Subject: A weeding robot for our vegetable growers

We are a cooperative of organic vegetable growers. Hand weeding between the plants in a row is our largest labour cost, so we want a battery-electric robot that straddles a bed and takes weeds out without chemicals. We will hire the robots out to members and need 50 a year, at a built cost below €40,000 each.

Our beds have two rows, 500 or 750 mm apart. Wheel tracks are at 1.50 m in most fields, and anywhere up to 2.25 m in others. In each row the robot must reach a band 300 mm wide, from 40 mm below the wheel track to 200 mm above it, which covers flat beds and ridges. We need two weeds a second per row, the tool placed within 2 mm, and a push of up to 50 N.

It should work at 600 m/h on loose soil and slopes of 10 %, for 16 hours without charging. The supply is 24 V, and our solar charging allows a mean draw of 500 W.

It travels between farms on a trailer with room for 2.6 m length, 1.9 m width and 1.7 m height, and may weigh 600 kg. One person looks after it in the field, so nothing handled in daily use may exceed 30 kg.

It works unattended in rain, dust and mud. It must stop for a person in its way, have emergency stops within reach from both ends, and restart only by hand.

Our builder is a mid-sized farm machinery works with cutting, forming, welding, machining and painting. It buys castings, forgings, mouldings, extrusions, printed parts and electronics from regular suppliers.

---

**What the bed asks of the machine**

I size everything at the 600 kg limit. A wheel carries about 1.5 kN standing, and I double that to 3 kN for a rut.

Rolling resistance of 10 % plus a 10 % slope needs 600 × 9.81 × 0.2 = 1180 N. On a 330 mm wheel radius that is 390 N m, or 195 N m for each of two driven wheels.

The tool push is 50 N. The worst track is 2.25 m, where each wheel stands 1125 mm from the centre line.

**Choosing the layout**

| Question | Chosen | Alternative | Why the alternative loses |
|---|---|---|---|
| Moving the tool | Delta arm with three fixed servos per row | Linear gantry | Its vertical servo, about 2.2 kg, would ride along at every weed. The delta's gripper weighs 0.65 kg. |
| Driving and steering | Two driven wheels, two free castors | Four wheels, each driven and steered | Six more gearmotors of 11 kg add 68 kg and a large share of the cost target. |
| Changing track | Square tube sliding in square tube, set by a screw | Pinned telescopic legs | One person would have to drag a wheel and motor of 28 kg plus the leg, and could stop only at the holes. |
| Body | Welded tube frame with sheet covers | Moulded shell | Tooling can't be spread over 50 machines a year. |

The driven wheels are at the rear, the end that carries most of the batteries. The castors lead, with a wheelbase of 1405 mm.

**Two deltas, 500 mm apart**

Each delta has shoulders on a 100 mm radius, 200 mm upper arms and 550 mm rods. With the shoulders 850 mm above the wheel track, each tool covers a cylinder 350 mm across, from 45 mm below the track to 220 mm above. At the lowest far edge a shoulder stands at 84° of its 85°; at the highest near edge, at −39° of −40°.

If one arm took the whole push, its servo would need 50 N × 0.2 m = 10 N m. It gives 6 N m continuously and 20 N m at peak, so pushes must be short.

An arm held level reaches 300 mm from its module's centre, so two arms pointing at each other would collide at 500 mm pitch. I turn the modules 30° in opposite senses. One arm of each then points outboard, and the centres of the facing elbows stay at least 200 mm apart.

For the 2 mm target, each servo bracket sits on two dowels. One enters a round hole, the other a slot with 0.05 mm of play across it. That allows 0.05 / 60 × 230 = 0.2 mm at the elbow.

Modules hang from two cross rails 1400 mm long. They slide from 250 to 500 mm off the centre line, between screw stops.

**Legs that widen without going slack**

The slide is a 70 × 70 × 4 tube in an 80 × 80 × 3 axle beam, with 2 mm of play a side for the weld seam and mill tolerance. Four clamp bolts press it into one corner of the beam. At the widest track 195 mm stays inside.

- Slide at the beam's mouth: 3 kN × 535 mm = 1.6 kN m, about 78 MPa.
- Axle beam at its inner clamp holes: 3 kN × 635 mm = 1.9 kN m, about 165 MPa, not counting the pads welded over them.

A castor turned outward adds 150 mm of lever and raises these to about 100 and 205 MPa. The slide is S235, which yields at 235 MPa. In the beam that would leave a margin of only 235 / 205 = 1.15, and a break would drop the machine, so the beam is S355: 355 / 205 = 1.7. A lead screw of 4 mm pitch moves each leg 375 mm in 94 turns, with that end jacked up. At the rear this lifts the only braked wheels, and free castors would let the machine roll or swing off the jack. So each castor has a lock: an M8 bolt under its crown, parked on a sleeve 12 mm long. With the sleeve taken off and the wheel pointing straight back or forward, the bolt is screwed 8 mm into a hole in the head tube. Two pairs of chocks must come with each robot; they aren't in the model yet.

**Drive beside the crop**

The gearmotor gives 220 N m rated and 350 N m peak, against 195 N m needed. At 32°/s the wheel runs 0.18 m/s, or 660 m/h. The motor stands upright in the leg and, with its plug, ends 526 mm from the centre line. Laid inward, its 170 mm length would reach about 370 mm, right over a row at 375 mm.

The driven hub runs in two tapered roller bearings, so the gearbox shaft carries torque only. Each castor has a 35 mm kingpin in two more, and a single arm on the inner side.

**Sixteen hours in packs one person can lift**

Four packs of 24 V and 120 Ah hold 11.5 kWh, which is 23 h at 500 W, and 18.4 h once they are down to 80 % capacity. Three would then last only 13.8 h. Each weighs 26 kg; one large pack would weigh 104 kg. Three stand in the rear tray and one in the front tray, each tray with a tie bar and wing nuts. The front pack's leads run under the ridge rail to the main fuse. The isolator doesn't cut them, so all four plugs are pulled before anyone works on them.

Peak current is 2 × 25 A for wheels, 2 × 38 A for modules and 6 A for logic, 132 A in all. Main fuse, isolator and contactors are rated 150 A.

**Stopping for people**

Two stop buttons at opposite roof corners, door switches, a soft safety edge and a radar at each end, and a key switch feed one safety controller. It drops two contactors in series, which closes the wheel brakes while the computers stay on. Only the reset button picks them up again.

**Materials and processes at 50 a year**

| Pieces | Material | Process | What it asks of the shape |
|---|---|---|---|
| Frame | S235 tube, 40 × 40 × 3 | Sawn, jig drilled, welded, powder coated | Square cuts except on the knee braces |
| Axle beams; slides | S355 tube; S235 tube | Sawn, drilled | Stock sizes that nest |
| Drive legs; castor arms | S235, 8 mm; S355, 12 mm | Laser cut, folded | Open channel and angle |
| Bearing housings, castor hubs; kingpins, axles, drive hubs | S355; C45 | Turned | Seats reached from the ends |
| Covers | Aluminium 5052, mostly 2 mm | Laser cut, folded or rolled | Curved one way only |
| Module plates; brackets, arms | Aluminium 6061 | Laser cut; milled | Flat plates, few set-ups |
| Fingers | Stainless 420 | Laser cut, hardened | Flat taper |
| Grilles, hoods, board covers | PA12 | Powder printed | No mould |
| Skirts, curtains | EPDM sheet | Laser cut | Flat |

The cost target settles this list: apart from a cutting die for foam strips, no piece needs its own mould or die. Wheels, gearmotors, servos, grippers, bearings, latches and gas springs are bought.

**Cables that follow moving parts**

Each wheel motor's cable lies in a loop in a trough along the rear axle beam, so it rolls out as the track widens. Power and data cross the bay under the ridge rail and drop to each module in a loop that allows the row setting. The gripper's two cables follow one upper arm and rod.

**Building and servicing it**

1. Weld and coat the frame, then set rivet nuts.
2. Slide in the assembled legs, fit screws and clamps, then wheels.
3. Fit control boxes, bumpers, trays, batteries and module rails.
4. Slide in the bench-built modules; hang rods and grippers.
5. Lower the end housings, whose screws have 2.5 mm of room each way, then fit the spine and doors.

Roof lid and side panel open as one gull-wing door. With its rods unhooked, its plugs pulled and its outer stop screw removed, a module slides out through it. End hatches open over batteries and electronics.

**Check against the brief**

Besides the chocks, the model below still lacks two changes, and both hold up its release: safety edges at the wheels, and side radars.

| Target | Verdict |
|---|---|
| 50 a year, below €40,000 | Not costed. Two drive motors, stock tube and no moulds serve it; parts and labour have to be priced before release. |
| Rows 500 and 750 mm apart | Met: 500 to 1000 mm |
| Track 1.50 to 2.25 m | Reach met, to the end of travel. Strength at 2.25 m has a margin of 1.7, about 205 of 355 MPa in a rut with a castor turned outward, and is to be tested. Stronger steel doesn't spare the welds from fatigue, so the test must repeat the load. |
| Band 300 mm, −40 to +200 mm | Met: 350 mm, −45 to +220 mm |
| Two weeds a second, 2 mm | To be tested |
| 50 N push | Servo torque met for short pushes only; ball joints and gripper to be tested |
| 600 m/h | Met on firm ground: 660 m/h without slip. Not shown on loose soil, where more than 9 % slip would miss it; slip is to be measured, and beyond that the gearmotors must turn faster. |
| Loose soil, 10 % slope | Torque met if rolling resistance is 10 %, as assumed: 195 of 220 N m. The soil's real resistance is to be measured; above 12 % stronger gearmotors are needed. Grip to be tested. With half the weight on the driven wheels, the tyres need a friction of 0.4. |
| 16 h, 24 V, 500 W mean | 24 V met. At 500 W the four packs last 18.4 h even at 80 % capacity; draw and running time to be tested. |
| 2.6 × 1.9 × 1.7 m | Met without safety edges at the wheels: 2.05 m long and 1.71 m wide with castors in line, or 2.29 m and 1.73 m with them turned forward; 1.49 m high. Edges 77 mm deep, like those on the bumpers, need about 0.1 m at each end: 2.29 + 0.2 = 2.49 m, to be checked once they are drawn. |
| 600 kg | 553 kg with four packs, which leaves 47 kg for cables, chocks, wheel edges and side radars; to be weighed |
| 30 kg handled | Met: 26 kg battery |
| Rain, dust, mud | To be tested. The upright gaps beside the hatches stay open, and the trays drain. |
| Stops and restart | Buttons within reach: one at each end, 1.49 m up and 0.32 m in from the bumper's face. Restart by hand provided. Not met for a person between front and rear wheels, where nothing looks; at the ends only the radars guard the wheels. Stopping distance to be tested |

Weak spots, all still open:

- The safety edges are 960 mm wide and don't span the wheels. The driven tyres stand 90 mm beyond the rear edge, so the radars must cover them. Each leg must also carry its own safety edge, behind a driven tyre or ahead of a castor's swing. Between front and rear wheels the curtains leave no room for edges, so a radar on each side must watch there. For the edges, arms that clear a castor's swing and leads that follow the track have to be worked out; for the side radars, a place and a field that see a person but not the robot's own wheels. Both need a larger safety controller: nine devices with two channels each, the reset button and the mirror contacts fill its 20 inputs.
- Castors swing out when the robot reverses, up to 243 mm past the front edge, and inward over the rows. It must turn on the headland, and the growers have yet to say whether theirs leave room; if not, the castors need powered steering.
- Even with its arms fully raised, a tool's tip hangs only 263 mm above the wheel track, so taller plants get brushed. I must ask the growers how tall their crops stand at weeding; taller ones call for higher shoulders and longer upper arms.

design.py (build123d, millimetres) builds the pieces and their assembly, and ends with product, the parts list, where each made piece names the folder of its shop programs. Its other words: bodies: what moves as one, the first standing still; joins: how the copies of a body hold; joints: a tree, each at 0 in the pose drawn; stops: copies that meet at the end of a range; loops: pins that close a linkage; couples: gears, screws, belts and cables; rolls: how it runs on the floor; springs: their two ends; cables: drawn only; order: each copy with the way it comes from, and how far; show: about six seconds of the product at work; along: threaded on before the wire is fixed; digs: goes into the ground; yearly: how many are made in a year; spec: the ratings, loads, sizes and flows of such a product; drives: what moves each axis; tools: tool points with their payload. Part 1 of 4:

FILE: design.py
"""Weeding robot: a battery-electric portal carrier with two driven and two swivel wheels and two delta-arm weeding modules."""

import math
from collections import defaultdict
from contextlib import contextmanager

from build123d import *


# ---- Skin. The end at +x is drawn
ROOF = 1445
SIDE = 850
BAY = 570
CORNER = 380
END = BAY + CORNER
CORNER_Y = SIDE - CORNER
HEM = 690
SKIN = 2
SEAM = 4
PANEL_X = BAY - SEAM
PANEL_FOOT = 522
LID_FOOT = 1315
DOOR_FLANGE, DOOR_SWING, HATCH_SWING = 34, 60, 90  # lid and side panel are one gull-wing door
STRUT_EYE, STRUT_GAP, STRUT_STROKE, STRUT_FOOT = 16, 9, 280, 1100  # gas springs
STRUT_RESERVE = 10  # of their stroke, left when the cover is shut
DOOR_EYE, HATCH_EYE = (415, 1415), (810, 1235)  # upper eyes of the gas springs, (y, z) and (x, z); shut, the hatch outweighs its springs
RIB, RIB_DEPTH, STIFFENER, SPINE_BLOCK = 3, 40, 20, 15
DOOR_RAIL, DOOR_RAIL_Z, PANEL_HEM = (20, 20, 2, 3), 800, (850, 20)  # the pull inside a door; length and height of the hem at its foot
SIDE_STIFFENER = 925  # its outer end
ARCH_R, ARCH_X = 280, 690
SPINE = 125
HATCH_X = 785
HATCH_Y = CORNER_Y - 3
LID_HINGES = (-497, 0, 497)
HATCH_HINGES = (-410, 410)
HINGE_LENGTH, HINGE_LEAF, HINGE_THICK, HINGE_PIN, KNUCKLE = 76, 32, 5, 8, 14
HINGE_SCREW_ALONG, HINGE_SCREW_ACROSS = 24, 22
STOP_BUTTON = (665, 570)
PANEL_HOLE = 22.5  # 22 mm control-station hole, IEC 60947-5-1
CONTROL_ANGLE, CONTROLS = 62, {"Reset button": 1250, "Key switch": 1170}  # in the far rear corner, out of the wheels' way
LATCH_LENGTH, LATCH_WIDTH, LATCH_NOSE, LATCH_GRIP = 106, 46, 42, 50
LATCH_BODY, LATCH_BODY_SHIFT = (76, 36), -19
SIDE_LATCH, HATCH_LATCH = (505, 758), (408, 745)
GRILLE_ANGLE, GRILLE_Z, GRILLE = 32.5, 1222, (122, 188, 48)
GRILLE_BACK, FAN, FAN_HOLES = 338, 92, 82.5  # 92 mm fan
LAMP_Y, LAMP = 42, (8, 104)
WINDOW_Z, WINDOW, HOOD, PANE = 1293, (170, 70), 20, 2
APRON_R, APRON_FOOT, APRON_FROM, APRON_NOTCH, APRON_BRIDGE = 360, 555, 8, (34, 29), 680  # the notch: where it starts, and its angle
BUMPER_X, BUMPER_LENGTH = 980, 960
EDGE_Z, EDGE_R, EDGE_LUGS, EDGE_LUG_Z = (580, 650), 30, (-420, -150, 150, 420), 569  # the bumper's soft safety edge
RADAR, RADAR_Z, RADAR_HOLES = (100, 42, 35), 557, (-35, 35)  # under each bumper
EDGE_LEAD = (300, 635)
RUBBER = 2
SKIRT_EDGE = [(-440, 655), (-620, 655), (-620, 550), (-480, 530), (-436, 490), (-400, 400), (-378, 270), (-372, 172), (400, 172), (400, 400), (440, 520)]
CURTAIN_X, CURTAIN_FOOT, CURTAIN_SLITS = 380, 260, (110, 13, 230)
CURTAIN_GATE = (1320, 340)  # width and foot of the part over the crop
SKIRT_SCREWS = (-400, -200, 0, 200, 400)
CURTAIN_SCREWS = (-750, -450, -150, 150, 450, 750)
SEAL = (600, 20, 12)  # soft foam, drawn free; a shut cover squeezes it to 8
SEAM_SEAL, SEAM_SQUEEZE = (14, 10), 1.5  # soft strip under each seam of the roof, drawn free

# ---- Frame, of 40 x 40 x 3 tube
TUBE, TUBE_WALL, TUBE_R = 40, 3, 6
HALF = TUBE / 2
FRAME_X, FRAME_Y = BAY - HALF, 820
SILL_Z, CARRIER_Z, ROOF_BEAM_Z = 680, 1160, 1400
INNER_Y = 490
END_RAIL_X = END - LATCH_GRIP + HALF
BUMPER_BACK = END_RAIL_X - HALF + 3  # the face that carries the safety edge
OUTRIGGER = END_RAIL_X - HALF - BAY
OUTRIGGER_X = BAY + OUTRIGGER / 2
POST = ROOF_BEAM_Z - SILL_Z - TUBE
POST_Z = (ROOF_BEAM_Z + SILL_Z) / 2
BRACE_RUN, BRACE_PIN = 280, 155
HATCH_FOOT = (BAY + BRACE_RUN / 2 + BRACE_PIN / math.sqrt(2), SILL_Z + HALF + BRACE_RUN / 2 - BRACE_PIN / math.sqrt(2))
DECK = SILL_Z + HALF
WALL_Y = INNER_Y + HALF + 5
WALL_BOLTS = [(FRAME_Y, POST_Z - 180), (FRAME_Y, POST_Z + 180), (620, ROOF_BEAM_Z)]
WALL_HOLE, WALL_WASHER = 11, (6.4, 17, 3)  # they let a housing lie 2.5 off the frame's holes, each way
SILL_SCREWS = (-300, 300)
POST_SCREWS = (-280, -105, 70)
PLATE_SCREWS = [(y, z) for z in (SILL_Z, ROOF_BEAM_Z) for y in SILL_SCREWS] + [(s * INNER_Y, POST_Z + z) for s in (-1, 1) for z in POST_SCREWS]
RAIL_CLEAR = 6  # between a back plate and the rails that it fits round, for their welds
PIN_NOTCH = 30  # in a back plate's top edge, round the upper pin of a door's gas spring
BUMPER_SCREWS = (-400, 0, 400)
CAMERA_SCREWS = (835, 860)
CAMERA_BACK, CAMERA_HOLES = 880, (-30, 30)
RIB_X, GUSSET_Y = (middle - HALF - 2 * STRUT_GAP - STRUT_EYE for middle in (FRAME_X, INNER_Y))
SWITCH_SCREWS, SWITCH = (-11, 11), (36, 26, 13)

# ---- Running gear. Along an axle, z is counted outward from the middle of the tyre.
TRACK, TRACK_TRAVEL = 1500, 375
DRIVE_X, DRIVE_R, DRIVE_WIDTH, DRIVE_RIM, LUGS = 740, 330, 170, 188, 16
LUG_PHASE = 9
KINGPIN_X, TRAIL, SWIVEL_R, SWIVEL_WIDTH, SWIVEL_RIM = -815, 150, 258, 110, 168
BEAM, BEAM_WALL, BEAM_END = 80, 3, 590
BEAM_Z = SILL_Z - HALF - BEAM / 2
SLIDE, SLIDE_WALL, SLIDE_R, SLIDE_START = 70, 4, 8, 20 - TRACK / 2
SLIDE_PLAY = (BEAM - SLIDE) / 2 - BEAM_WALL  # a side; the clamps push the slide into the beam's upper, outer corner, and the beam's weld seam lies in the gap
SLIDE_Z = BEAM_Z + SLIDE_PLAY
CLAMPS, CLAMP_PAD, PUCK, PUCK_SEAT = (430, 515), (140, 60, 20), (45, 10), (46, 7)
SCREW_OFFSET, SCREW_D, SCREW_LEAD, SCREW_JOURNAL = 58, 16, 4, 14  # lead screw Tr 16 x 4, so far below and beside the slide's axis
NUT_FLANGE, NUT_BODY, NUT_PCD, NUT_SCREWS, SCREW_COLLAR = (48, 12), (28, 32), 38, (-45, 75, 195), (24, 8)  # its flanged nut and its collar
NUT_LUG, CHEEK, CHEEK_Y = 10, 6, 599  # plates that carry the nut and the screw's end
NUT_LUG_CHAMFER = 20  # lets the top of the wheel's motor pass
NUT_Y = CHEEK_Y - SCREW_COLLAR[1] - NUT_BODY[1]
TROUGH, TROUGH_Y, LOOP_R = (110, 35), (140, 495), 40  # for the loop of a motor cable
TROUGH_Z = BEAM_Z - BEAM / 2 + TUBE_R
LASHING_X, LASHING_EYE = 615, (60, 30, 10)  # outside, hole and thickness
LEG_FACE, LEG_THICK, LEG_BEND, LEG_WIDTH, LEG_FLANGE, LEG_TOP, LEG_FOOT = -95, 8, 10, 210, 70, 670, 235
DRIVE_PCD, DRIVE_PILOT, DRIVE_DISC = 140, 94, (13, 18)
HUB_INSET = 12  # of leg and hub from the middle of the tyre, which leaves 21 between lugs and leg
GEARBOX, MOTOR, MOTOR_TOP = (120, 95), 80, 205  # the motor stands upright in the leg's channel, clear of the crop
MOTOR_PLUG = (165, 10)  # above the axle, and its height
GEAR_PCD, GEAR_SHAFT, GEAR_KEY, GEAR_KEY_Z, GEAR_KEY_DEPTH = 146, 32, (45, 10, 8), -67, 5  # key DIN 6885 A 10 x 8
SWIVEL_PCD, SWIVEL_PILOT, SWIVEL_DISC = 100, 62, (26, 30)
HEAD_D, HEAD_Z, HEAD_LENGTH = 95, 565, 107
CROWN_Z, CROWN_PCD = 545, 68
ARM_THICK, ARM_BEND, ARM_WIDTH, ARM_FACE = 12, 20, 90, -76  # 21 clear of the tyre
LOCK_R, LOCK_SLEEVE, LOCK_HOLE = 39.5, 12, (9, 13)  # a castor's lock bolt: from the kingpin's axis, the length of the sleeve that it is parked on, and its hole in the head tube
LEAD_IN, TIGHT, CUT_PLAY = 0.5, 0.03, 0.5  # chamfer of an edge that is led in; interference of a bearing seat; play of a spigot in a laser-cut hole

# Turned pieces: (diameter, from, to) along the axis, outside and then inside
HEAD_TUBE = [(HEAD_D, 0, HEAD_LENGTH)], [(62 - TIGHT, 0, 26), (55, 26, 72), (62 - TIGHT, 72, HEAD_LENGTH)]  # two bearings 32007
KINGPIN = [(30, -26, -20), (HEAD_D, -20, -2), (45, -2, 8), (35 + TIGHT, 8, 86), (35, 86, 99)], []
STUB_AXLE = [(20, ARM_FACE - 38, ARM_FACE), (45, ARM_FACE, -52), (32, -52, -38), (24.98, -38, 33)], []
SWIVEL_HUB = [(70, -48, 16), (125, 16, 26), (SWIVEL_PILOT, 26, 42)], [(52 - TIGHT / 2, -48, -23), (46, -23, 7), (52 - TIGHT / 2, 7, 42)]  # two bearings 6205 and a shaft seal
HUB_SPACER = [(32, -23, 7)], [(25.2, -23, 7)]
DRIVE_HOUSING = [(100, -102, LEG_FACE), (170, LEG_FACE, -81), (105, -81, -5)], [(80 - TIGHT, -102, -62), (71, -62, -35), (80 - TIGHT, -35, -5)]  # two bearings 32010
DRIVE_HUB = [(50, -94, -78), (50 + TIGHT, -78, -15), (60, -15, -1), (170, -1, 13), (DRIVE_PILOT, 13, 19)], [(GEAR_SHAFT, -94, -40), (42, -40, 19)]
HUB_KEYWAY = GEAR_SHAFT / 2 + 3.3
STRUT_PIN = STRUT_GAP + STRUT_EYE + 0.4
STRUT_BUSH = [(9.9, 0, STRUT_PIN), (18, STRUT_PIN, STRUT_PIN + 2)], [(6.2, 0, STRUT_PIN + 2)]
STRUT_SPACER = [(18, 0, STRUT_GAP)], [(10, 0, STRUT_GAP)]

# ---- Weeding module, from the middle of its three shoulders
MODULE_X, ROW, ROW_SETTING, SHOULDER_Z = 60, 375, (-125, 125), 850
DELTA_TURNS = {"right": -30, "left": 30}  # one arm of each module points straight outboard, so that their arms pass each other at a row pitch of 500
BASE_R, UPPER_ARM, FOREARM, PLATFORM_R, ROD_PITCH = 100, 200, 550, 45, 70
SHOULDER_RANGE, SHOULDER_POSE = (-40, 85), 20
# The controller keeps each tool in a cylinder 350 across, from 45 under the wheels' ground to 220 above it; there the ball joints lean 19 degrees at most
ELBOW = Vector(BASE_R + UPPER_ARM * math.cos(math.radians(SHOULDER_POSE)), 0, -UPPER_ARM * math.sin(math.radians(SHOULDER_POSE)))
WRIST = Vector(PLATFORM_R, 0, ELBOW.Z - math.sqrt(FOREARM**2 - (ELBOW.X - PLATFORM_R) ** 2))
BALL, STUD_REACH, SOCKET_REACH, BALL_LEAN = 12, 14, 60, 45
SPRING_EYE, SPRING_WIRE, SPRING_D, SPRING_COILS, SPRING_FREE = (53, 10), 1.4, 10, 17, 40  # eye: along the rod, and inward from it
SPRING_LENGTH = ROD_PITCH - 2 * SPRING_EYE[1]
BAR = ROD_PITCH - 2 * STUD_REACH
ARM_PLATE, ARM_WEB, ARM_HUB, ARM_EYE, ARM_SLIT, ARM_CLAMP, ARM_LUG = 16, 4, 18, 12, 3, -21, 13
SERVO_FACE, SERVO_PILOT, SERVO_PCD, SERVO_SHAFT, SERVO_KEY = 27, 50, 70, 14, (5, 9.3)  # 60 mm servo flange, key DIN 6885 5 x 5
BRACKET_THICK, BRACKET_HALF, BRACKET_SCREWS, BRACKET_DOWELS = 12, 40, (-14, 14), (-30, 30)
BRACKET_Y = SERVO_FACE - BRACKET_THICK / 2
DOWEL, DOWEL_SLOT = 4, (6, 4.05)  # pin ISO 2338 m6; length and width of the base plate's slot for a bracket's outer one
BASE_Z, BASE_THICK = 45, 10
BASE_LOBE = [(118, -50), (118, 11), (145, 11), (145, 45), (70, 127)]
HANGER_THICK, HANGER_X, HANGER_Y, HANGER_SCREW_Y = 8, (-305, 175), 125, 100
RAIL_X, RAIL, RAIL_END = 150, (40, 80), 700  # profile with 8 mm T-slots
RAIL_FOOT = CARRIER_Z - HALF - RAIL[1]
HANGER_Z = RAIL_FOOT - SHOULDER_Z - HANGER_THICK
PILLAR_R, PILLAR_TURN = 115, 30
PILLAR = [(20, 0, HANGER_Z - BASE_Z - BASE_THICK)], []
ELBOW_BAR = [(13.96, -BAR / 2, ARM_PLATE / 2), (17, ARM_PLATE / 2, ARM_PLATE / 2 + 2), (14, ARM_PLATE / 2 + 2, BAR / 2)], []
PLATFORM_THICK, PLATFORM_HUB, GRIPPER_SCREWS, PLUG_HOLE = 12, 30, (32, 20), 12
GRIPPER, GRIP_STROKE, GRIP_TURN, PINION, JAW, JAW_FOOT = (70, 48, 66), 12.5, 120, 12, 26, 8
JAW_ROD, JAW_RODS = 8, [(10, -56), (-15, -38)]  # (y, z); the first is the rack
FINGER_THICK, FINGER_WIDTH, FINGER_LENGTH, FINGER_TIP, FINGER_SCREWS = 6, 24, 126, 4, (-7, -18)
TIP = PLATFORM_THICK / 2 + GRIPPER[2] + JAW_FOOT + FINGER_LENGTH
EYE_X, EYE_HOLES, LAMP_X, MODULE_LAMPS, LAMP_HOLES = -275, (-22.5, 22.5), -240, (-100, 100), (-40, 40)
PROCESSOR_SCREWS = (160, 156)
MODULE_SOCKET, CABLE_WAY = (112, 55), (-113, -55)
COVER, COVER_RIM, COVER_SCREWS = (160, 110, 75), 6, (90, 140)
COVER_GASKET, GASKET_SET = 3, 2  # free, and as squeezed

# ---- Electrics
BOARD, BOARD_HOLES = (150, 100, 1.6), (138, 88)
BOARD_INLET, BOARD_OUTLETS = (-55, 0), [(x, y) for y in (30, -30) for x in (-20, 15, 50)]
OUTLET_FUSES = (3, 15, 15, 3, 3, 15)  # amperes
LIGHT_OUTLETS, HEAVY_OUTLETS = ([outlet for outlet, fuse in zip(BOARD_OUTLETS, OUTLET_FUSES) if fuse == amperes] for amperes in (3, 15))
BOX, BOX_Z, BOX_SCREWS = (660, 290, 130), 1190, (600, 240)
BOX_LID_SCREWS, BOX_LID_SCREW_Z, BOX_LID_Z, BOX_LID_PLAY = (-80, 80), 118, 134, (0.3, 0.6)
LID_SEAL = (12, 3)
DIN_RAIL, DIN_X, DIN_SCREWS = 480, -40, (-226, 226)  # top-hat rail TS 35 x 7.5, EN 60715
BOX_BOARD_X, BOX_GROMMET, GROMMET, BOX_SWITCH_Z = 255, (0, 100), 50, 70
ENTRY, ENTRY_PITCH, ENTRY_Z = (216, 62), 26, 70
BATTERY, BATTERY_PITCH = (300, 226, 280), 238
TRAY, TRAY_Y, TRAY_DEPTH = OUTRIGGER - 2, INNER_Y - HALF - 3, 40
TRAY_X, TRAY_Z = BAY + TRAY / 2, SILL_Z - HALF
LOCATOR, LOCATOR_WIDTH = 8, 760
GLAND, MOTOR_GLAND, BUMPER_GLAND, ANTENNA = 20, (875, 440), (875, 398), (610, 430)
TIE_X, TIE_Y, TIE_BAR = {"rear": 820, "front": 760}, 363, (30, 15)  # each beside its axle beam
TIE_HOLES = [(x - TRAY_X, s * TIE_Y) for x in TIE_X.values() for s in (-1, 1)]
PACKS = {"rear": (0, -BATTERY_PITCH, BATTERY_PITCH), "front": (0,)}


def ring(pcd, count, start=0):
    """Points on a bolt circle."""
    return [(pcd / 2 * math.cos(a), pcd / 2 * math.sin(a)) for a in (math.radians(start + 360 * k / count) for k in range(count))]


def corners(across, along):
    return [(x * across / 2, y * along / 2) for x in (-1, 1) for y in (-1, 1)]


def through_tube(mouth, way, d, head):
    """The screw's head passes the near wall of a frame tube and bears on the far one, so that the tube isn't crushed."""
    return [(mouth, way, head, TUBE_WALL, False), (tuple(m + w * (TUBE - TUBE_WALL) for m, w in zip(mouth, way)), way, d, TUBE_WALL, False)]


UP, DOWN = (0, 0, 1), (0, 0, -1)
NUT_HOLES = [ring(NUT_PCD, 1, a)[0] for a in NUT_SCREWS]
GEAR_HOLES = ring(GEAR_PCD, 4, 45)

# Rivet nuts in the frame's tubes, which lie along x: (mouth, direction, thread)
RIVET_NUT = {4: (6, 9), 5: (7, 10), 6: (9, 12)}  # thread: diameter, and length as set
RIVET_NUTS = {
    "sill_beam": [((x, s * HALF, 0), (0, -s, 0), 6) for x in SILL_SCREWS for s in (-1, 1)],
    "roof_beam": [((0, 0, HALF), DOWN, 6)] + [((x, HALF, 0), (0, -1, 0), 6) for x in SILL_SCREWS],
    "corner_post": [((STRUT_FOOT - POST_Z, 0, HALF), DOWN, 6)],
    "inner_post": [((x, 0, HALF), DOWN, 6) for x in POST_SCREWS],
    "skirt_rail": [((x, HALF, 0), (0, -1, 0), 5) for x in SKIRT_SCREWS] + [((x, 0, HALF), DOWN, 4) for x in SWITCH_SCREWS],
    "curtain_rail": [((x, HALF, 0), (0, -1, 0), 5) for x in CURTAIN_SCREWS],
    "end_rail": [((x, 0, -HALF), UP, 6) for x in BUMPER_SCREWS],
    "camera_arm": [((x - OUTRIGGER_X, 0, -HALF), UP, 6) for x in CAMERA_SCREWS],
    "knee_brace": [((BRACE_PIN, s * HALF, 0), (0, -s, 0), 6) for s in (-1, 1)],
}
BOLT_HOLES = {
    "roof_beam": [hole for s in (-1, 1) for hole in through_tube((s * WALL_BOLTS[2][0], HALF, 0), (0, -1, 0), WALL_HOLE, WALL_WASHER[1] + 2)],
    "corner_post": [hole for _, z in WALL_BOLTS[:2] for hole in through_tube((z - POST_Z, 0, HALF), DOWN, WALL_HOLE, WALL_WASHER[1] + 2)],
    "carrier_rail": [hole for s in (-1, 1) for hole in through_tube((MODULE_X + s * RAIL_X, 0, HALF), DOWN, 9, 15)],
}

# Drilled holes: (mouth, direction, diameter, depth, tapped)
HOLES = {
    **{tube: [(mouth, way, RIVET_NUT[size][0], TUBE_WALL, False) for mouth, way, size in nuts] + BOLT_HOLES.get(tube, []) for tube, nuts in RIVET_NUTS.items()},
    "carrier_rail": BOLT_HOLES["carrier_rail"],
    "axle_beam": [
        *[((s * x, 0, -BEAM / 2), UP, PUCK_SEAT[0], BEAM_WALL, False) for x in CLAMPS for s in (-1, 1)],
        *[((s * x, BEAM / 2, 0), (0, -1, 0), PUCK_SEAT[0], BEAM_WALL, False) for x in CLAMPS for s in (-1, 1)]],
    "clamp_pad": [((x - sum(CLAMPS) / 2, 0, -CLAMP_PAD[2] / 2), UP, 12, CLAMP_PAD[2] - PUCK_SEAT[1], True) for x in CLAMPS],
    "nut_lug": [((x, y, NUT_LUG), DOWN, 5, NUT_LUG, True) for x, y in NUT_HOLES],
    "swivel_slide": [((0, SLIDE / 2, 0), (0, -1, 0), HEAD_D + 0.2, SLIDE, False)],  # the saddle for the head tube
    "stub_axle": [((STUB_AXLE[0][1][0] / 2, 0, ARM_FACE + 5), (-1, 0, 0), 6, STUB_AXLE[0][1][0], False)],  # for a tommy bar, while its nuts are tightened
    "spine_block": [((0, 0, 0), (0, -1, 0), 6.6, ROOF - SKIN - ROOF_BEAM_Z - HALF, False)],
    "tie_bar": [((s * TIE_Y, 0, TIE_BAR[1] / 2), DOWN, 9, TIE_BAR[1], False) for s in (-1, 1)],
    "head_tube": [((0, s * LOCK_R, 0), UP, *LOCK_HOLE, False) for s in (-1, 1)],  # for the lock bolt, with the wheel behind or ahead
    "kingpin": [((x, y, CROWN_Z - HEAD_Z), UP, 10, 18, True) for x, y in ring(CROWN_PCD, 4, 45)] + [((0, s * LOCK_R, CROWN_Z - HEAD_Z), UP, 8, 18, True) for s in (-1, 1)],
    "swivel_arm": [((x, y, 0), DOWN, 11, ARM_THICK, False) for x, y in ring(CROWN_PCD, 4, 45)] + [((0, -LOCK_R, 0), DOWN, 9, ARM_THICK, False)],
    "swivel_hub": [((x, y, SWIVEL_DISC[0]), DOWN, 10, 10, True) for x, y in ring(SWIVEL_PCD, 5, 90)],
    "drive_housing": [((x, y, LEG_FACE), UP, 10, 14, True) for x, y in GEAR_HOLES],
    "drive_hub": [((x, y, DRIVE_DISC[0]), DOWN, 12, 14, True) for x, y in ring(DRIVE_PCD, 5, 90)],
    "servo_bracket": [
        *[((x, BASE_Z, BRACKET_THICK / 2), (0, -1, 0), 6, 15, True) for x in BRACKET_SCREWS],
        *[((x, BASE_Z, BRACKET_THICK / 2), (0, -1, 0), DOWEL, 9, False) for x in BRACKET_DOWELS]],
    "upper_arm": [((ARM_CLAMP, ARM_LUG, ARM_PLATE / 2), (0, -1, 0), 5.5, ARM_LUG, False), ((ARM_CLAMP, -ARM_LUG, ARM_PLATE / 2), (0, 1, 0), 5, ARM_LUG, True)],
    "platform": [(tuple((Rot(Z=a) * Pos(PLATFORM_R, s * BAR / 2)).position), tuple((Rot(Z=a) * Pos(0, -s)).position), 6, 15, True) for a in (0, 120, 240) for s in (-1, 1)],
    "finger": [((FINGER_WIDTH / 2, y, FINGER_THICK / 2), DOWN, 4.5, FINGER_THICK, False) for y in FINGER_SCREWS],
    "pillar": [((0, 0, z), way, 8, 24, True) for z, way in ((0, UP), (PILLAR[0][0][2], DOWN))],
    "elbow_bar": [((0, 0, s * BAR / 2), (0, 0, -s), 6, 15, True) for s in (-1, 1)],
    "base_plate": [(tuple((Rot(Z=a) * Pos(BASE_R + x, BRACKET_Y, BASE_THICK)).position), DOWN, d, BASE_THICK, False) for a in (0, 120, 240) for xs, d in ((BRACKET_SCREWS, 6.6), (BRACKET_DOWELS[:1], DOWEL)) for x in xs],
    "hanger_plate": [((x, y, HANGER_THICK), DOWN, d, HANGER_THICK, tap) for points, d, tap in (
        (corners(*PROCESSOR_SCREWS), 5, True), (corners(*BOARD_HOLES), 3, True), (corners(*COVER_SCREWS), 5, True),
        ([(EYE_X, y) for y in EYE_HOLES] + [(LAMP_X + x, y) for x in LAMP_HOLES for y in MODULE_LAMPS], 5.5, False)) for x, y in points],
}


# ---- Shared features


def facing(point, way):
    """A place at that point, with its z along way."""
    return Location(Plane(origin=tuple(point), z_dir=tuple(way)))


def drill(holes):
    for mouth, way, d, depth, _ in holes:
        with Locations(facing(mouth, way)):
            Cylinder(d / 2, depth, align=(Align.CENTER, Align.CENTER, Align.MIN), mode=Mode.SUBTRACT)


def pierce(plane, points, d, depth=30):
    """Round holes through a sheet that lies in that plane."""
    with Locations(*[plane.location * Pos(x, y) for x, y in points]):
        Cylinder(d / 2, depth, mode=Mode.SUBTRACT)


def block(x, y, z, mode=Mode.ADD):
    """A box between two x, two y and two z."""
    with Locations((sum(x) / 2, sum(y) / 2, sum(z) / 2)):
        Box(abs(x[1] - x[0]), abs(y[1] - y[0]), abs(z[1] - z[0]), mode=mode)


def barrel(d, z0, z1, mode=Mode.ADD):
    with Locations((0, 0, (z0 + z1) / 2)):
        Cylinder(d / 2, abs(z1 - z0), mode=mode)


def folded(plane, path, t=SKIN, r=None):
    """The section of a sheet that is folded at right angles; path is its outer face, and turns to the right."""
    r = r or t
    points = [Vector(p) for p in path]
    inward = [(b - a).normalized().rotate(Axis.Z, -90) * t for a, b in zip(points, points[1:])]
    inner = [p + n + m for p, n, m in zip(points, [Vector(), *inward], [*inward, Vector()])]
    with BuildSketch(plane) as section:
        with BuildLine():
            FilletPolyline(*points, radius=r + t)
            FilletPolyline(*inner, radius=r)
            Line(points[0], inner[0])
            Line(points[-1], inner[-1])
        make_face()
    return section.sketch


def tray(length, width, depth, t=SKIN):
    """A sheet with four walls folded up, which meet at the corners with a small gap."""
    for plane, span, run in ((Plane.XZ, length, width), (Plane.YZ, width, length)):
        extrude(folded(plane, [(span / 2, depth), (span / 2, 0), (-span / 2, 0), (-span / 2, depth)], t), run / 2 - 2 * t, both=True)
    for s in (-1, 1):
        block((s * length / 2, s * (length / 2 - t)), (t + 0.3 - width / 2, width / 2 - t - 0.3), (3 * t, depth))
        block((t + 0.3 - length / 2, length / 2 - t - 0.3), (s * width / 2, s * (width / 2 - t)), (3 * t, depth))


def contour(steps, inside=False):
    """(radius, z) along the outside or the bore of a turned piece, with a lead-in on every edge that stands out."""
    points, out = [], -1 if inside else 1
    for k, (d, z0, z1) in enumerate(steps):
        r = d / 2
        rise = [out * (d - steps[n][0]) if 0 <= n < len(steps) else d for n in (k - 1, k + 1)]
        for z, inward, order in ((z0, LEAD_IN, 1), (z1, -LEAD_IN, -1)):
            step_up = rise[order < 0]
            points += [(r - out * LEAD_IN, z), (r, z + inward)][::order] if step_up > LEAD_IN else [(r, z + inward * (step_up > 0))]
    return points


def spin(points, mode=Mode.ADD, radius=0):
    """Revolves an outline of (radius, z) about z."""
    with BuildSketch(Plane.XZ) as section:
        Polygon(*points, align=None)
        if radius:
            fillet(section.vertices().filter_by(lambda v: v.X > 0), radius)
    revolve(section.sketch, Axis.Z, mode=mode)


def turned(outside, bore, holes=()):
    with BuildPart() as piece:
        spin(contour(outside) + (contour(bore, True)[::-1] or [(0, outside[-1][2]), (0, outside[0][1])]))
        drill(holes)
    return piece.part


def tube_section(plane, w=TUBE, h=TUBE, wall=TUBE_WALL, r=TUBE_R):
    with BuildSketch(plane) as section:
        RectangleRounded(w, h, r)
        RectangleRounded(w - 2 * wall, h - 2 * wall, r - wall, mode=Mode.SUBTRACT)
    return section.sketch


def frame_tube(length, holes=(), *section):
    with BuildPart() as tube:
        extrude(tube_section(Plane.YZ, *section), length / 2, both=True)
        drill(holes)
    return tube.part


def hinge_holes(middles, line):
    """(along, across) of the screws of the hinge leaves on that line."""
    return [(m + s * HINGE_SCREW_ALONG, line) for m in middles for s in (-1, 1)]


def cut_arch(x):
    with Locations((x, 0, HEM - ARCH_R)):
        Cylinder(ARCH_R, 4 * SIDE, rotation=(90, 0, 0), mode=Mode.SUBTRACT)


def cut_latch(middle, normal, along):
    with Locations(Plane(origin=middle, x_dir=along, z_dir=normal).location * Pos(LATCH_BODY_SHIFT, 0)):
        Box(LATCH_BODY[0] + 0.4, LATCH_BODY[1] + 0.4, 10, mode=Mode.SUBTRACT)


# ---- Frame


def make_sill_beam():
    return frame_tube(2 * FRAME_Y + TUBE, HOLES["sill_beam"])


def make_roof_beam():
    return frame_tube(2 * FRAME_Y + TUBE, HOLES["roof_beam"])


def make_corner_post():
    return frame_tube(POST, HOLES["corner_post"])


def make_inner_post():
    return frame_tube(POST, HOLES["inner_post"])


def make_skirt_rail():
    return frame_tube(2 * FRAME_X - TUBE, HOLES["skirt_rail"])


def make_carrier_rail():
    return frame_tube(2 * FRAME_X - TUBE, HOLES["carrier_rail"])


def make_ridge_rail():
    return frame_tube(2 * FRAME_X - TUBE)


def make_curtain_rail():
    return frame_tube(2 * FRAME_Y - TUBE, HOLES["curtain_rail"])


def make_end_rail():
    return frame_tube(2 * INNER_Y + TUBE, HOLES["end_rail"])


def make_outrigger():
    return frame_tube(OUTRIGGER)


def make_camera_arm():
    return frame_tube(OUTRIGGER, HOLES["camera_arm"])


def make_knee_brace():
    half = BRACE_RUN / math.sqrt(2)
    with BuildPart() as brace:
        extrude(tube_section(Plane.YZ), half + TUBE, both=True)
        for s in (-1, 1):
            split(bisect_by=Plane(origin=(s * half, 0, 0), z_dir=(-s, 0, 1)))
        drill(HOLES["knee_brace"])
    return brace.part


def make_axle_beam():
    return frame_tube(2 * BEAM_END, HOLES["axle_beam"], BEAM, BEAM, BEAM_WALL)


def make_clamp_pad():
    """Welded under and beside the axle beam; its two bolts push the pucks against the slide."""
    with BuildPart() as pad:
        Box(*CLAMP_PAD)
        with Locations(*[(x - sum(CLAMPS) / 2, 0, CLAMP_PAD[2] / 2) for x in CLAMPS]):
            Hole(PUCK_SEAT[0] / 2, PUCK_SEAT[1])
        drill(HOLES["clamp_pad"])
    return pad.part


def make_clamp_puck():
    """Spreads a clamp bolt's force over the slide's wall."""
    with BuildPart() as puck:
        barrel(PUCK[0], 0, PUCK[1])
    return puck.part


def corner_lug(tube, r, offset, radius, hole, thick):
    """A plate on the corner of a square tube; the origin is the axis of the lead screw, which lies offset below and beside the tube's."""
    gap, grip = offset - tube / 2, 30
    with BuildSketch() as lug:
        Polygon((-gap - grip, gap), (-gap - grip, gap - 8), (-radius, -radius), (radius, -radius), (radius, radius), (8 - gap, gap + grip), (-gap, gap + grip), (-gap, gap), align=None)
        fillet(lug.vertices().sort_by_distance((radius, -radius, 0))[0], radius)
        fillet(lug.vertices().sort_by_distance((-gap, gap, 0))[0], r)
        Circle(hole / 2, mode=Mode.SUBTRACT)
    extrude(lug.sketch, thick)


def make_nut_lug():
    """Welded to the axle beam; carries the nut of a lead screw."""
    radius = NUT_FLANGE[0] / 2 + 4
    with BuildPart() as lug:
        corner_lug(BEAM, TUBE_R, SCREW_OFFSET - SLIDE_PLAY, radius, NUT_BODY[0] + CUT_PLAY, NUT_LUG)
        chamfer([lug.edges().filter_by(Axis.Z).sort_by_distance((s * radius, s * radius, 0))[0] for s in (-1, 1)], NUT_LUG_CHAMFER)
        drill(HOLES["nut_lug"])
    return lug.part


def make_cable_trough():
    """Welded along the rear axle beam; the loop of a motor cable rolls in it as the track is set."""
    width, height = TROUGH
    with BuildPart() as trough:
        extrude(folded(Plane.XZ, [(width, height), (width, 0), (0, 0)]), (TROUGH_Y[1] - TROUGH_Y[0]) / 2, both=True)
    return trough.part


def make_lashing_eye():
    """Welded under an outrigger, for the straps on a trailer."""
    width, hole, thick = LASHING_EYE
    with BuildPart() as eye:
        with BuildSketch():
            Rectangle(width, hole, align=(Align.CENTER, Align.MAX))
            with Locations((0, -hole)):
                Circle(width / 2)
                Circle(hole / 2, mode=Mode.SUBTRACT)
        extrude(amount=thick / 2, both=True)
    return eye.part


# ---- Legs


def slide_tube(end):
    """The inner tube of a track slide; it stays closed, for it carries the wheel's push in torsion."""
    extrude(tube_section(Plane.XY.offset(SLIDE_START), SLIDE, SLIDE, SLIDE_WALL, SLIDE_R), end - SLIDE_START)


def make_drive_slide():
    with BuildPart() as tube:
        slide_tube(LEG_FACE - LEG_THICK - HUB_INSET)
    return tube.part


def make_swivel_slide():
    with BuildPart() as tube:
        slide_tube(-SLIDE / 2)
        drill(HOLES["swivel_slide"])
    return tube.part


def make_slide_lug():
    """Welded to a swivel slide; the end of its lead screw turns in it."""
    with BuildPart() as lug:
        corner_lug(SLIDE, SLIDE_R, SCREW_OFFSET, SCREW_COLLAR[0] / 2 + 4, SCREW_JOURNAL + 1, CHEEK)
    return lug.part


def make_leg_cheek():
    """Welded round a drive slide and to both flanges of the leg, which it closes to a box; the end of the lead screw turns in one of its holes."""
    with BuildPart() as cheek:
        with BuildSketch():
            with Locations((0, LEG_TOP - SLIDE_Z)):
                Rectangle(LEG_WIDTH - 2 * LEG_THICK, 128, align=(Align.CENTER, Align.MAX))
            with Locations((0, -CUT_PLAY)):  # it rests on the slide
                RectangleRounded(SLIDE + 2 * CUT_PLAY, SLIDE + 2 * CUT_PLAY, SLIDE_R, mode=Mode.SUBTRACT)
            with Locations(*[(s * SCREW_OFFSET, -SCREW_OFFSET) for s in (-1, 1)]):
                Circle((SCREW_JOURNAL + 1) / 2, mode=Mode.SUBTRACT)
        extrude(amount=CHEEK)
    return cheek.part


def make_drive_leg():
    """A channel from the slide down to the hub; y is up from the axle."""
    half, back = LEG_WIDTH / 2, LEG_FACE - LEG_FLANGE
    with BuildPart() as leg:
        extrude(folded(Plane.XZ.offset(DRIVE_R - LEG_TOP), [(-half, back), (-half, LEG_FACE), (half, LEG_FACE), (half, back)], LEG_THICK, LEG_BEND), LEG_TOP - LEG_FOOT)
        pierce(Plane.XY.offset(LEG_FACE), [(0, 0)], DRIVE_HOUSING[0][0][0] + CUT_PLAY)
        pierce(Plane.XY.offset(LEG_FACE), GEAR_HOLES, 11)
        pierce(Plane.XY.offset(LEG_FACE), [(0, SLIDE_Z - DRIVE_R)], 12)  # vents the slide tube
        pierce(Plane.XY.offset(LEG_FACE), [(s * SCREW_OFFSET, SLIDE_Z - SCREW_OFFSET - DRIVE_R) for s in (-1, 1)], 30)  # for a socket on the lead screw's locking nut
    return leg.part


def make_drive_housing():
    return turned(*DRIVE_HOUSING, HOLES["drive_housing"])


def make_drive_hub():
    with BuildPart() as hub:
        add(turned(*DRIVE_HUB, HOLES["drive_hub"]))
        block((0, HUB_KEYWAY), (-GEAR_KEY[1] / 2, GEAR_KEY[1] / 2), DRIVE_HUB[1][0][1:], Mode.SUBTRACT)
    return hub.part


def make_head_tube():
    return turned(*HEAD_TUBE, HOLES["head_tube"])


def make_kingpin():
    return turned(*KINGPIN, HOLES["kingpin"])


def make_swivel_arm_right():
    """From the kingpin's crown, inboard of the tyre, down to the stub axle."""
    half, drop, back = ARM_WIDTH / 2, CROWN_Z - SWIVEL_R, ARM_FACE - ARM_THICK
    knee = -ARM_THICK - ARM_BEND - 10
    with BuildPart() as arm:
        extrude(folded(Plane.YZ, [(back, knee), (back, 0), (0, 0)], ARM_THICK, ARM_BEND), half, both=True)
        with BuildSketch():
            Circle(half)
            split(bisect_by=Plane.XZ, keep=Keep.BOTTOM)
        extrude(amount=-ARM_THICK)
        with BuildSketch(Plane.XZ.offset(-ARM_FACE)):
            Polygon((-half, knee), (TRAIL - 32, -drop - 24), (TRAIL + 32, 24 - drop), (half, knee), align=None)
            with Locations((TRAIL, -drop)):
                Circle(40)
                Circle((STUB_AXLE[0][0][0] + CUT_PLAY) / 2, mode=Mode.SUBTRACT)
        extrude(amount=ARM_THICK)
        pierce(Plane.XY, [(0, 0)], KINGPIN[0][0][0] + CUT_PLAY)
        drill(HOLES["swivel_arm"])
    return arm.part


def make_swivel_arm_left():
    with BuildPart() as arm:
        add(make_swivel_arm_right())
        mirror(about=Plane.XZ, mode=Mode.REPLACE)
    return arm.part


def make_stub_axle():
    return turned(*STUB_AXLE, HOLES["stub_axle"])


def make_swivel_hub():
    return turned(*SWIVEL_HUB, HOLES["swivel_hub"])


def make_hub_spacer():
    return turned(*HUB_SPACER)


# ---- Skin


def make_end_roof():
    edge = HATCH_X - SEAM / 2
    with BuildPart() as roof:
        with BuildSketch():
            with BuildLine():
                Polyline((END, CORNER_Y), (edge, CORNER_Y), (edge, -CORNER_Y), (END, -CORNER_Y))
                RadiusArc((END, -CORNER_Y), (BAY, -SIDE), CORNER)
                Line((BAY, -SIDE), (BAY, SIDE))
                RadiusArc((BAY, SIDE), (END, CORNER_Y), CORNER)
            make_face()
        extrude(amount=SKIN, dir=DOWN)
        pierce(Plane.XY, [STOP_BUTTON], PANEL_HOLE)
        pierce(Plane.XY, [(x, y) for y, x in hinge_holes(HATCH_HINGES, HATCH_X - HINGE_SCREW_ACROSS)], 5.5)
    return roof.part


def make_roof_stiffener():
    """Stands on edge under each long free edge of an end roof, and backs its seal"""
    with BuildPart() as strip:
        Box(2 * WALL_Y - 1, STIFFENER, RIB)
    return strip.part


def make_side_stiffener():
    """The same beside the hatch"""
    with BuildPart() as strip:
        Box(SIDE_STIFFENER - HATCH_X + SEAM / 2, STIFFENER, RIB)
    return strip.part


def rolled_corner(start):
    """A quarter of a cylinder about the corner's axis, its foot cut back to the wheel arch."""
    with BuildSketch(Plane.XZ.rotated((0, 0, start))) as wall:
        with Locations((CORNER - SKIN, HEM - 40)):
            Rectangle(SKIN, ROOF - SKIN - HEM + 40, align=Align.MIN)
    revolve(wall.sketch, Axis.Z, 90)
    cut_arch(ARCH_X - BAY)
    block((ARCH_X - BAY, END), (-SIDE, SIDE), (0, HEM), Mode.SUBTRACT)


def make_corner_shell():
    with BuildPart() as shell:
        rolled_corner(-90)
    return shell.part


def make_grille_shell():
    with BuildPart() as shell:
        rolled_corner(0)
        w, h, r = GRILLE
        for x in (CORNER - 10, CORNER + 2):  # the opening's edges stand square to the sheet
            with BuildSketch(Plane.YZ.rotated((0, 0, GRILLE_ANGLE)).offset(x)):
                with Locations((0, GRILLE_Z)):
                    RectangleRounded(w * x / (CORNER - 8), h, r)
        loft(mode=Mode.SUBTRACT)
    return shell.part


def control_place(z):
    """On the outside of a corner, from the corner's axis."""
    return Rot(Z=CONTROL_ANGLE) * Location(Plane.YZ.offset(CORNER)) * Pos(0, z)


def make_control_shell():
    """The grille shell of the rear end, with holes for reset button and key switch"""
    with BuildPart() as shell:
        add(make_grille_shell())
        with Locations(*[control_place(z) for z in CONTROLS.values()]):
            Cylinder(PANEL_HOLE / 2, 20, mode=Mode.SUBTRACT)
    return shell.part


def make_corner_wall():
    with BuildPart() as wall:
        block((-SKIN / 2, SKIN / 2), (WALL_Y, SIDE - SKIN - 0.1), (DECK, ROOF - SKIN))
        pierce(Plane.YZ, WALL_BOLTS, 8.7)
    return wall.part


def make_corner_floor():
    with BuildPart() as floor:
        with BuildSketch():
            Circle(CORNER - SKIN - 0.1)
            with Locations((SKIN, WALL_Y - CORNER_Y)):
                Rectangle(CORNER, CORNER, align=Align.MIN, mode=Mode.INTERSECT)
        extrude(amount=SKIN / 2, both=True)
    return floor.part


def make_apron_left():
    """The black band under a corner at the swivel end; the leg passes through its notch."""
    with BuildPart() as apron:
        for start, angle, top, mode in ((APRON_FROM, 90 - 2 * APRON_FROM, DECK, Mode.ADD), (*APRON_NOTCH, APRON_BRIDGE, Mode.SUBTRACT)):
            with BuildSketch(Plane.XZ.rotated((0, 0, start))):
                with Locations((APRON_R - SKIN, APRON_FOOT)):
                    Rectangle(SKIN, top - APRON_FOOT, align=Align.MIN)
            revolve(axis=Axis.Z, revolution_arc=angle, mode=mode)
    return apron.part


def make_apron_right():
    with BuildPart() as apron:
        add(make_apron_left())
        mirror(about=Plane.XZ, mode=Mode.REPLACE)
    return apron.part


def make_hatch():
    with BuildPart() as hatch:
        extrude(folded(Plane.XZ, [(HATCH_X + SEAM / 2, ROOF), (END, ROOF), (END, HEM)]), HATCH_Y, both=True)
        for s in (-1, 1):
            block((END - 5, END), (s * (HATCH_Y - 3 * SKIN), s * HATCH_Y), (DECK + 8, ROOF - 18), Mode.SUBTRACT)
        extrude(folded(Plane.XY.offset(DECK + 10), [(END - 20, HATCH_Y), (END, HATCH_Y), (END, -HATCH_Y), (END - 20, -HATCH_Y)]), ROOF - DECK - 30, dir=UP)
        with BuildSketch(Plane.YZ.offset(END)):
            with Locations((0, WINDOW_Z)):
                SlotOverall(*WINDOW)
        extrude(amount=-SKIN, mode=Mode.SUBTRACT)
        for s in (-1, 1):
            cut_latch((END, s * HATCH_LATCH[0], HATCH_LATCH[1]), (1, 0, 0), (0, s, 0))
        pierce(Plane.XY.offset(ROOF), [(x, y) for y, x in hinge_holes(HATCH_HINGES, HATCH_X + HINGE_SCREW_ACROSS)], 5.5)
    return hatch.part


def make_hatch_gusset():
    """Welded into the hatch's fold; carries the eye of a gas spring"""
    top, out, (x, z) = ROOF - SKIN, END - SKIN, HATCH_EYE
    with BuildPart() as gusset:
        with BuildSketch(Plane.XZ):
            Polygon((HATCH_X + 35, top), (x - 14, z + 10), (x - 14, z - 14), (out - 10, z - 90), (out, z - 90), (out, top - 2 * SKIN), (out - 2 * SKIN, top), align=None)
        extrude(amount=RIB / 2, both=True)
        pierce(Plane.XZ, [HATCH_EYE], 6.6)
    return gusset.part


def make_spine():
    half, foot = SPINE - SEAM / 2, ROOF_BEAM_Z + HALF - ROOF
    with BuildPart() as spine:
        extrude(folded(Plane.YZ, [(-half, foot), (-half, 0), (half, 0), (half, foot)]), BAY - 1, both=True)
        pierce(Plane.XY, [(-FRAME_X, 0), (FRAME_X, 0)], 6.6)
        for s in (-1, 1):
            pierce(Plane.XY, hinge_holes(LID_HINGES, s * (SPINE - HINGE_SCREW_ACROSS)), 5.5)
    return spine.part


def make_spine_block():
    """Welded across each end of the spine, and screwed down on the roof beam"""
    with BuildPart() as bar:
        half = SPINE - SEAM / 2 - 2 * SKIN - 1
        block((-half, half), (ROOF_BEAM_Z + HALF + SKIN - ROOF, 0), (-SPINE_BLOCK / 2, SPINE_BLOCK / 2))
        drill(HOLES["spine_block"])
    return bar.part


def door_seam(up):
    """The flange by which lid and side panel are spot welded together; beyond the ribs, tabs close the seam."""
    path, half = [(SIDE, LID_FOOT + up * 20), (SIDE, LID_FOOT), (SIDE - DOOR_FLANGE, LID_FOOT)], RIB_X - 3 * RIB
    extrude(folded(Plane.YZ, path[::up]), half, both=True)
    for s in (-1, 1):
        block((s * (half + SKIN), s * PANEL_X), (SIDE - SKIN, SIDE), (LID_FOOT + up * 0.5, LID_FOOT + up * 20))


def make_roof_lid():
    back, front, lip = SPINE + SEAM / 2, SIDE - 28, ROOF - 17
    with BuildPart() as lid:
        extrude(folded(Plane.YZ, [(back, ROOF), (SIDE, ROOF), (SIDE, LID_FOOT + 2 * SKIN)]), PANEL_X, both=True)
        for s in (-1, 1):
            block((s * (PANEL_X - 3 * SKIN), s * PANEL_X), (back, front + SKIN), (ROOF - SKIN, ROOF), Mode.SUBTRACT)
        extrude(folded(Plane.XZ.offset(-front), [(-PANEL_X, lip), (-PANEL_X, ROOF), (PANEL_X, ROOF), (PANEL_X, lip)]), front - back, dir=(0, -1, 0))
        door_seam(1)
        pierce(Plane.XY.offset(ROOF), hinge_holes(LID_HINGES, SPINE + HINGE_SCREW_ACROSS), 5.5)
    return lid.part


def make_side_panel():
    """Its foot is hemmed inward"""
    length, height = PANEL_HEM
    bend = PANEL_FOOT + 2 * SKIN
    with BuildPart() as panel:
        block((-PANEL_X, PANEL_X), (SIDE - SKIN, SIDE), (bend, LID_FOOT - 2 * SKIN))
        with BuildSketch(Plane.YZ):
            with Locations((SIDE - 2 * SKIN, bend)):
                Circle(2 * SKIN)
                Circle(SKIN, mode=Mode.SUBTRACT)
                Rectangle(4 * SKIN, 2 * SKIN, align=(Align.CENTER, Align.MIN), mode=Mode.SUBTRACT)
            with Locations((SIDE - 4 * SKIN, bend)):
                Rectangle(SKIN, height - 2 * SKIN, align=Align.MIN)
        extrude(amount=length / 2, both=True)
        door_seam(-1)
        for s in (-1, 1):
            cut_arch(s * ARCH_X)
            cut_latch((s * SIDE_LATCH[0], SIDE, SIDE_LATCH[1]), (0, 1, 0), (s, 0, 0))
    return panel.part


def make_door_rib():
    """Welded to lid and side panel, from the hinges down to the latches; carries the eye of a gas spring"""
    top, out, root, foot = ROOF - SKIN, SIDE - SKIN, SPINE + 15, DOOR_RAIL_Z - DOOR_RAIL[0]
    with BuildPart() as rib:
        with BuildSketch(Plane.YZ):
            Polygon((root, top), (root, top - 20), (DOOR_EYE[0] - 30, top - RIB_DEPTH), (out - 2 * RIB_DEPTH, top - RIB_DEPTH), (out - RIB_DEPTH, top - 2 * RIB_DEPTH), (out - RIB_DEPTH, STRUT_FOOT),
                    (out - DOOR_RAIL[0] - 4, foot), (out, foot), (out, top - 2 * SKIN), (out - 2 * SKIN, top), align=None)
        extrude(amount=RIB / 2, both=True)
        pierce(Plane.YZ, [DOOR_EYE], 6.6)
    return rib.part


def make_door_rail():
    """Welded to the side panel between the feet of the ribs; the open door is pulled down by it"""
    return frame_tube(2 * (RIB_X - RIB), (), *DOOR_RAIL)


def make_strut_bush():
    return turned(*STRUT_BUSH)


def make_strut_spacer():
    return turned(*STRUT_SPACER)


def make_grille():
    """Louvres flush with the corner, a flange that is bonded behind the shell, and the fan's seat; x is outward from the corner's axis."""
    w, h, r = GRILLE
    with BuildPart() as grille:
        with BuildSketch(Plane.YZ.offset(GRILLE_BACK + 20)):
            RectangleRounded(w + 26, h + 26, r + 13)
        extrude(amount=30)
        Cylinder(CORNER - SKIN - 0.15, 2 * h, mode=Mode.INTERSECT)
        Cylinder(CORNER - SKIN - 3.5, 2 * h, mode=Mode.SUBTRACT)
        with BuildSketch(Plane.YZ.offset(GRILLE_BACK)):
            RectangleRounded(w - 1, h - 1, r - 0.5)
        extrude(amount=50)
        with BuildSketch(Plane.YZ.offset(GRILLE_BACK + 6)):
            RectangleRounded(w - 8, h - 8, r - 4)
        extrude(amount=50, mode=Mode.SUBTRACT)
        with BuildSketch(Plane.XZ) as louvres:
            with Locations((CORNER - 15, 0)), GridLocations(0, 15, 1, 11):
                Rectangle(24, 2.5, rotation=-35)
        with BuildSketch(Plane.YZ) as opening:
            RectangleRounded(w - 4, h - 4, r - 2)
        add(extrude(louvres.sketch, w / 2, both=True, mode=Mode.PRIVATE) & extrude(opening.sketch, CORNER, mode=Mode.PRIVATE))
        block((CORNER - 26, CORNER - 4), (LAMP_Y - 7, LAMP_Y + 7), (-LAMP[1] / 2 - 18, LAMP[1] / 2 + 18))
        block((CORNER - 12, CORNER), (LAMP_Y - LAMP[0] / 2 - 0.15, LAMP_Y + LAMP[0] / 2 + 0.15), (-LAMP[1] / 2 - 0.15, LAMP[1] / 2 + 0.15), Mode.SUBTRACT)
        Cylinder(CORNER, 2 * h, mode=Mode.INTERSECT)
        back = Plane.YZ.offset(GRILLE_BACK)
        pierce(back, [(0, 0)], FAN - 4, 14)
        with BuildSketch(back) as bosses:
            with Locations(*corners(FAN_HOLES, FAN_HOLES)):
                Circle(5)
        extrude(bosses.sketch, 14)
        pierce(back, corners(FAN_HOLES, FAN_HOLES), 3.3, 30)
        pierce(back, [(LAMP_Y + 10, 0)], 6, 14)
        pierce(back.offset(22), [(LAMP_Y, 0)], 6, 20)
    return grille.part


def make_camera_hood():
    """Lines the hatch's window; its flange is bonded behind the sheet."""
    w, h = WINDOW
    with BuildPart() as hood:
        with BuildSketch():
            SlotOverall(w - 0.6, h - 0.6)
        extrude(amount=-HOOD)
        with BuildSketch(Plane.XY.offset(-SKIN - 0.1)):
            SlotOverall(w + 24, h + 24)
        extrude(amount=-3)
        with BuildSketch():
            SlotOverall(w - 7, h - 7)
        with BuildSketch(Plane.XY.offset(-HOOD)):
            SlotOverall(w - 22, h - 26)
        loft(mode=Mode.SUBTRACT)
    return hood.part


def make_window_pane():
    """Bonded behind the hood"""
    with BuildPart() as pane:
        with BuildSketch():
            SlotOverall(WINDOW[0] - 2, WINDOW[1] - 2)
        extrude(amount=-PANE)
    return pane.part


def make_bumper():
    """An angle under the end rail, which carries the safety edge and, on its tab, the radar."""
    top, back, web = SILL_Z - HALF, BUMPER_BACK - 3, Plane.YZ.offset(BUMPER_BACK)
    with BuildPart() as bumper:
        extrude(folded(Plane.XZ, [(back, EDGE_LUG_Z - 11), (back, top), (END_RAIL_X + HALF, top)], 3, 4), BUMPER_LENGTH / 2, both=True)
        block((back, BUMPER_BACK), (-RADAR[0] / 2, RADAR[0] / 2), (RADAR_Z - RADAR[1] / 2, EDGE_LUG_Z))
        pierce(Plane.XY.offset(top), [(END_RAIL_X, y) for y in BUMPER_SCREWS], 6.6)
        pierce(web, [(y, EDGE_LUG_Z) for y in EDGE_LUGS] + [(y, RADAR_Z) for y in RADAR_HOLES], 5.5)
        pierce(web, [(0, RADAR_Z), EDGE_LEAD], 18)  # for their plugs
    return bumper.part

def make_skirt():
    with BuildPart() as skirt:
        with BuildSketch(Plane.XZ):
            Polygon((SKIRT_EDGE[0][0], DECK - 5), *SKIRT_EDGE, (SKIRT_EDGE[-1][0], DECK - 5), align=None)
        extrude(amount=RUBBER / 2, both=True)
        pierce(Plane.XZ, [(x, SILL_Z) for x in SKIRT_SCREWS], 5.5)
    return skirt.part


def make_curtain():
    """Shades the bay; its middle is cut short, so that the crop doesn't drag the flaps under the cameras."""
    pitch, count, height = CURTAIN_SLITS
    with BuildPart() as curtain:
        block((-FRAME_Y + HALF + 2, FRAME_Y - HALF - 2), (0, RUBBER), (CURTAIN_FOOT, DECK - 5))
        block((-FRAME_Y - HALF + 2, FRAME_Y + HALF - 2), (0, RUBBER), (CURTAIN_FOOT, SILL_Z - HALF - 2))
        with Locations((0, 0, CURTAIN_FOOT)):
            with GridLocations(pitch, 0, count, 1):
                Box(3, 20, 2 * height, mode=Mode.SUBTRACT)
            Box(CURTAIN_GATE[0], 20, 2 * (CURTAIN_GATE[1] - CURTAIN_FOOT), mode=Mode.SUBTRACT)
        pierce(Plane.XZ, [(x, SILL_Z) for x in CURTAIN_SCREWS], 5.5)
    return curtain.part


def clamp_strip(screws):
    with BuildPart() as strip:
        with BuildSketch():
            RectangleRounded(screws[-1] - screws[0] + 70, 32, 4)
            with Locations(*[(x, 0) for x in screws]):
                Circle(5.5 / 2, mode=Mode.SUBTRACT)
        extrude(amount=SKIN)
    return strip.part


def make_skirt_strip():
    return clamp_strip(SKIRT_SCREWS)


def make_curtain_strip():
    return clamp_strip(CURTAIN_SCREWS)


def make_door_seal():
    with BuildPart() as seal:
        Box(*SEAL, align=(Align.CENTER, Align.CENTER, Align.MIN))
    return seal.part


def make_seam_seal(length):
    """Its adhesive back is at y = 0, and its top at z = 0."""
    width, height = SEAM_SEAL
    with BuildPart() as seal:
        with BuildSketch(Plane.YZ):
            with Locations((width / 2, -height / 2)):
                RectangleRounded(width, height, 1)
        extrude(amount=length / 2, both=True)
    return seal.part


# ---- End compartments


def make_back_plate():
    """Closes the bay and carries a control box; its narrow top goes up between the carrier rails, and round the ridge rail."""
    foot = SILL_Z - HALF + 3
    with BuildPart() as plate:
        with BuildSketch():
            with Locations((0, foot)):
                RectangleRounded(2 * INNER_Y + TUBE, CARRIER_Z - HALF - RAIL_CLEAR - foot, 8, align=(Align.CENTER, Align.MIN))
                RectangleRounded(2 * (INNER_Y - HALF - RAIL_CLEAR), ROOF_BEAM_Z + HALF - TUBE_R - foot, 8, align=(Align.CENTER, Align.MIN))
            with Locations((0, ROOF_BEAM_Z)):
                RectangleRounded(TUBE + 2 * RAIL_CLEAR, TUBE + 2 * RAIL_CLEAR, 4, mode=Mode.SUBTRACT)
            with Locations(*[(s * DOOR_EYE[0], DOOR_EYE[1]) for s in (-1, 1)]):
                Circle(PIN_NOTCH / 2, mode=Mode.SUBTRACT)
        extrude(amount=-3)
        pierce(Plane.XY, PLATE_SCREWS, 6.6)
        box_back(Plane.XY.shift_origin((0, BOX_Z, 0)))
    return plate.part


def box_back(plane):
    pierce(plane, corners(*BOX_SCREWS) + [(DIN_X + x, 0) for x in DIN_SCREWS], 5.5)
    pierce(plane, [BOX_GROMMET], GROMMET)


def make_control_box():
    """The gaps at its corners are filled with sealant, which isn't drawn"""
    length, width, depth = BOX
    with BuildPart() as box:
        tray(*BOX)
        box_back(Plane.XY)
        pierce(Plane.XY, [(BOX_BOARD_X + x, y) for y, x in corners(*BOARD_HOLES)], 4.2)
        pierce(Plane.YZ, [(y, BOX_LID_SCREW_Z) for y in BOX_LID_SCREWS], 5.4, 2 * length)
        pierce(Plane.YZ.offset(length / 2), [(0, BOX_SWITCH_Z)], PANEL_HOLE)
        with Locations((0, -width / 2, ENTRY_Z)):
            Box(ENTRY[0], 10, ENTRY[1], mode=Mode.SUBTRACT)
    return box.part


def make_box_lid():
    with BuildPart() as lid:
        tray(*[size + 2 * (SKIN + play) for size, play in zip(BOX, BOX_LID_PLAY)], 26)
        pierce(Plane.YZ, [(y, BOX_LID_Z - BOX_LID_SCREW_Z) for y in BOX_LID_SCREWS], 4.5, 2 * BOX[0])
    return lid.part


def make_lid_seal():
    """Glued into the lid; the box's rim squeezes it by a third."""
    width, thick = LID_SEAL
    with BuildPart() as seal:
        with BuildSketch():
            RectangleRounded(BOX[0], BOX[1], 3)
            RectangleRounded(BOX[0] - 2 * width, BOX[1] - 2 * width, 3, mode=Mode.SUBTRACT)
        extrude(amount=thick)
    return seal.part


def make_camera_bracket():
    top = ROOF_BEAM_Z - HALF
    with BuildPart() as bracket:
        extrude(folded(Plane.XZ, [(CAMERA_SCREWS[0] - 15, top), (CAMERA_BACK, top), (CAMERA_BACK, WINDOW_Z - 20)], 3, 4), 45, both=True)
        pierce(Plane.XY.offset(top), [(x, 0) for x in CAMERA_SCREWS], 6.6)
        pierce(Plane.YZ.offset(CAMERA_BACK), [(y, WINDOW_Z) for y in CAMERA_HOLES], 5.5)
    return bracket.part


def make_battery_tray():
    """Lies on the axle beam, and is screwed to the sill."""
    with BuildPart() as pan:
        tray(TRAY, 2 * TRAY_Y, TRAY_DEPTH)
        pierce(Plane.YZ.offset(-TRAY / 2), [(y, SILL_Z - TRAY_Z) for y in SILL_SCREWS], 6.6)
        pierce(Plane.XY, TIE_HOLES, 9)
        pierce(Plane.XY, [(x - TRAY_X, y) for x, y in (MOTOR_GLAND, (MOTOR_GLAND[0], -MOTOR_GLAND[1]), BUMPER_GLAND, ANTENNA)], GLAND + 0.5)
        for s in (-1, 1):  # room for the hatch's latch cams
            block((TRAY / 2 - SKIN, TRAY / 2), (s * (HATCH_LATCH[0] - 65), s * TRAY_Y), (TRAY_DEPTH / 2, TRAY_DEPTH), Mode.SUBTRACT)
    return pan.part


def make_battery_locator():
    """Lies in the tray, with a window for each pack."""
    with BuildPart() as locator:
        with BuildSketch():
            RectangleRounded(TRAY - 4 * SKIN - 1, LOCATOR_WIDTH, 6)
            with GridLocations(0, BATTERY_PITCH, 1, 3):
                RectangleRounded(BATTERY[0] + 1, BATTERY[1] + 1, 12, mode=Mode.SUBTRACT)
        extrude(amount=LOCATOR)
        pierce(Plane.XY, TIE_HOLES, 9)
    return locator.part


def make_tie_bar():
    with BuildPart() as bar:
        Box(2 * TIE_Y + 40, *TIE_BAR)
        drill(HOLES["tie_bar"])
    return bar.part
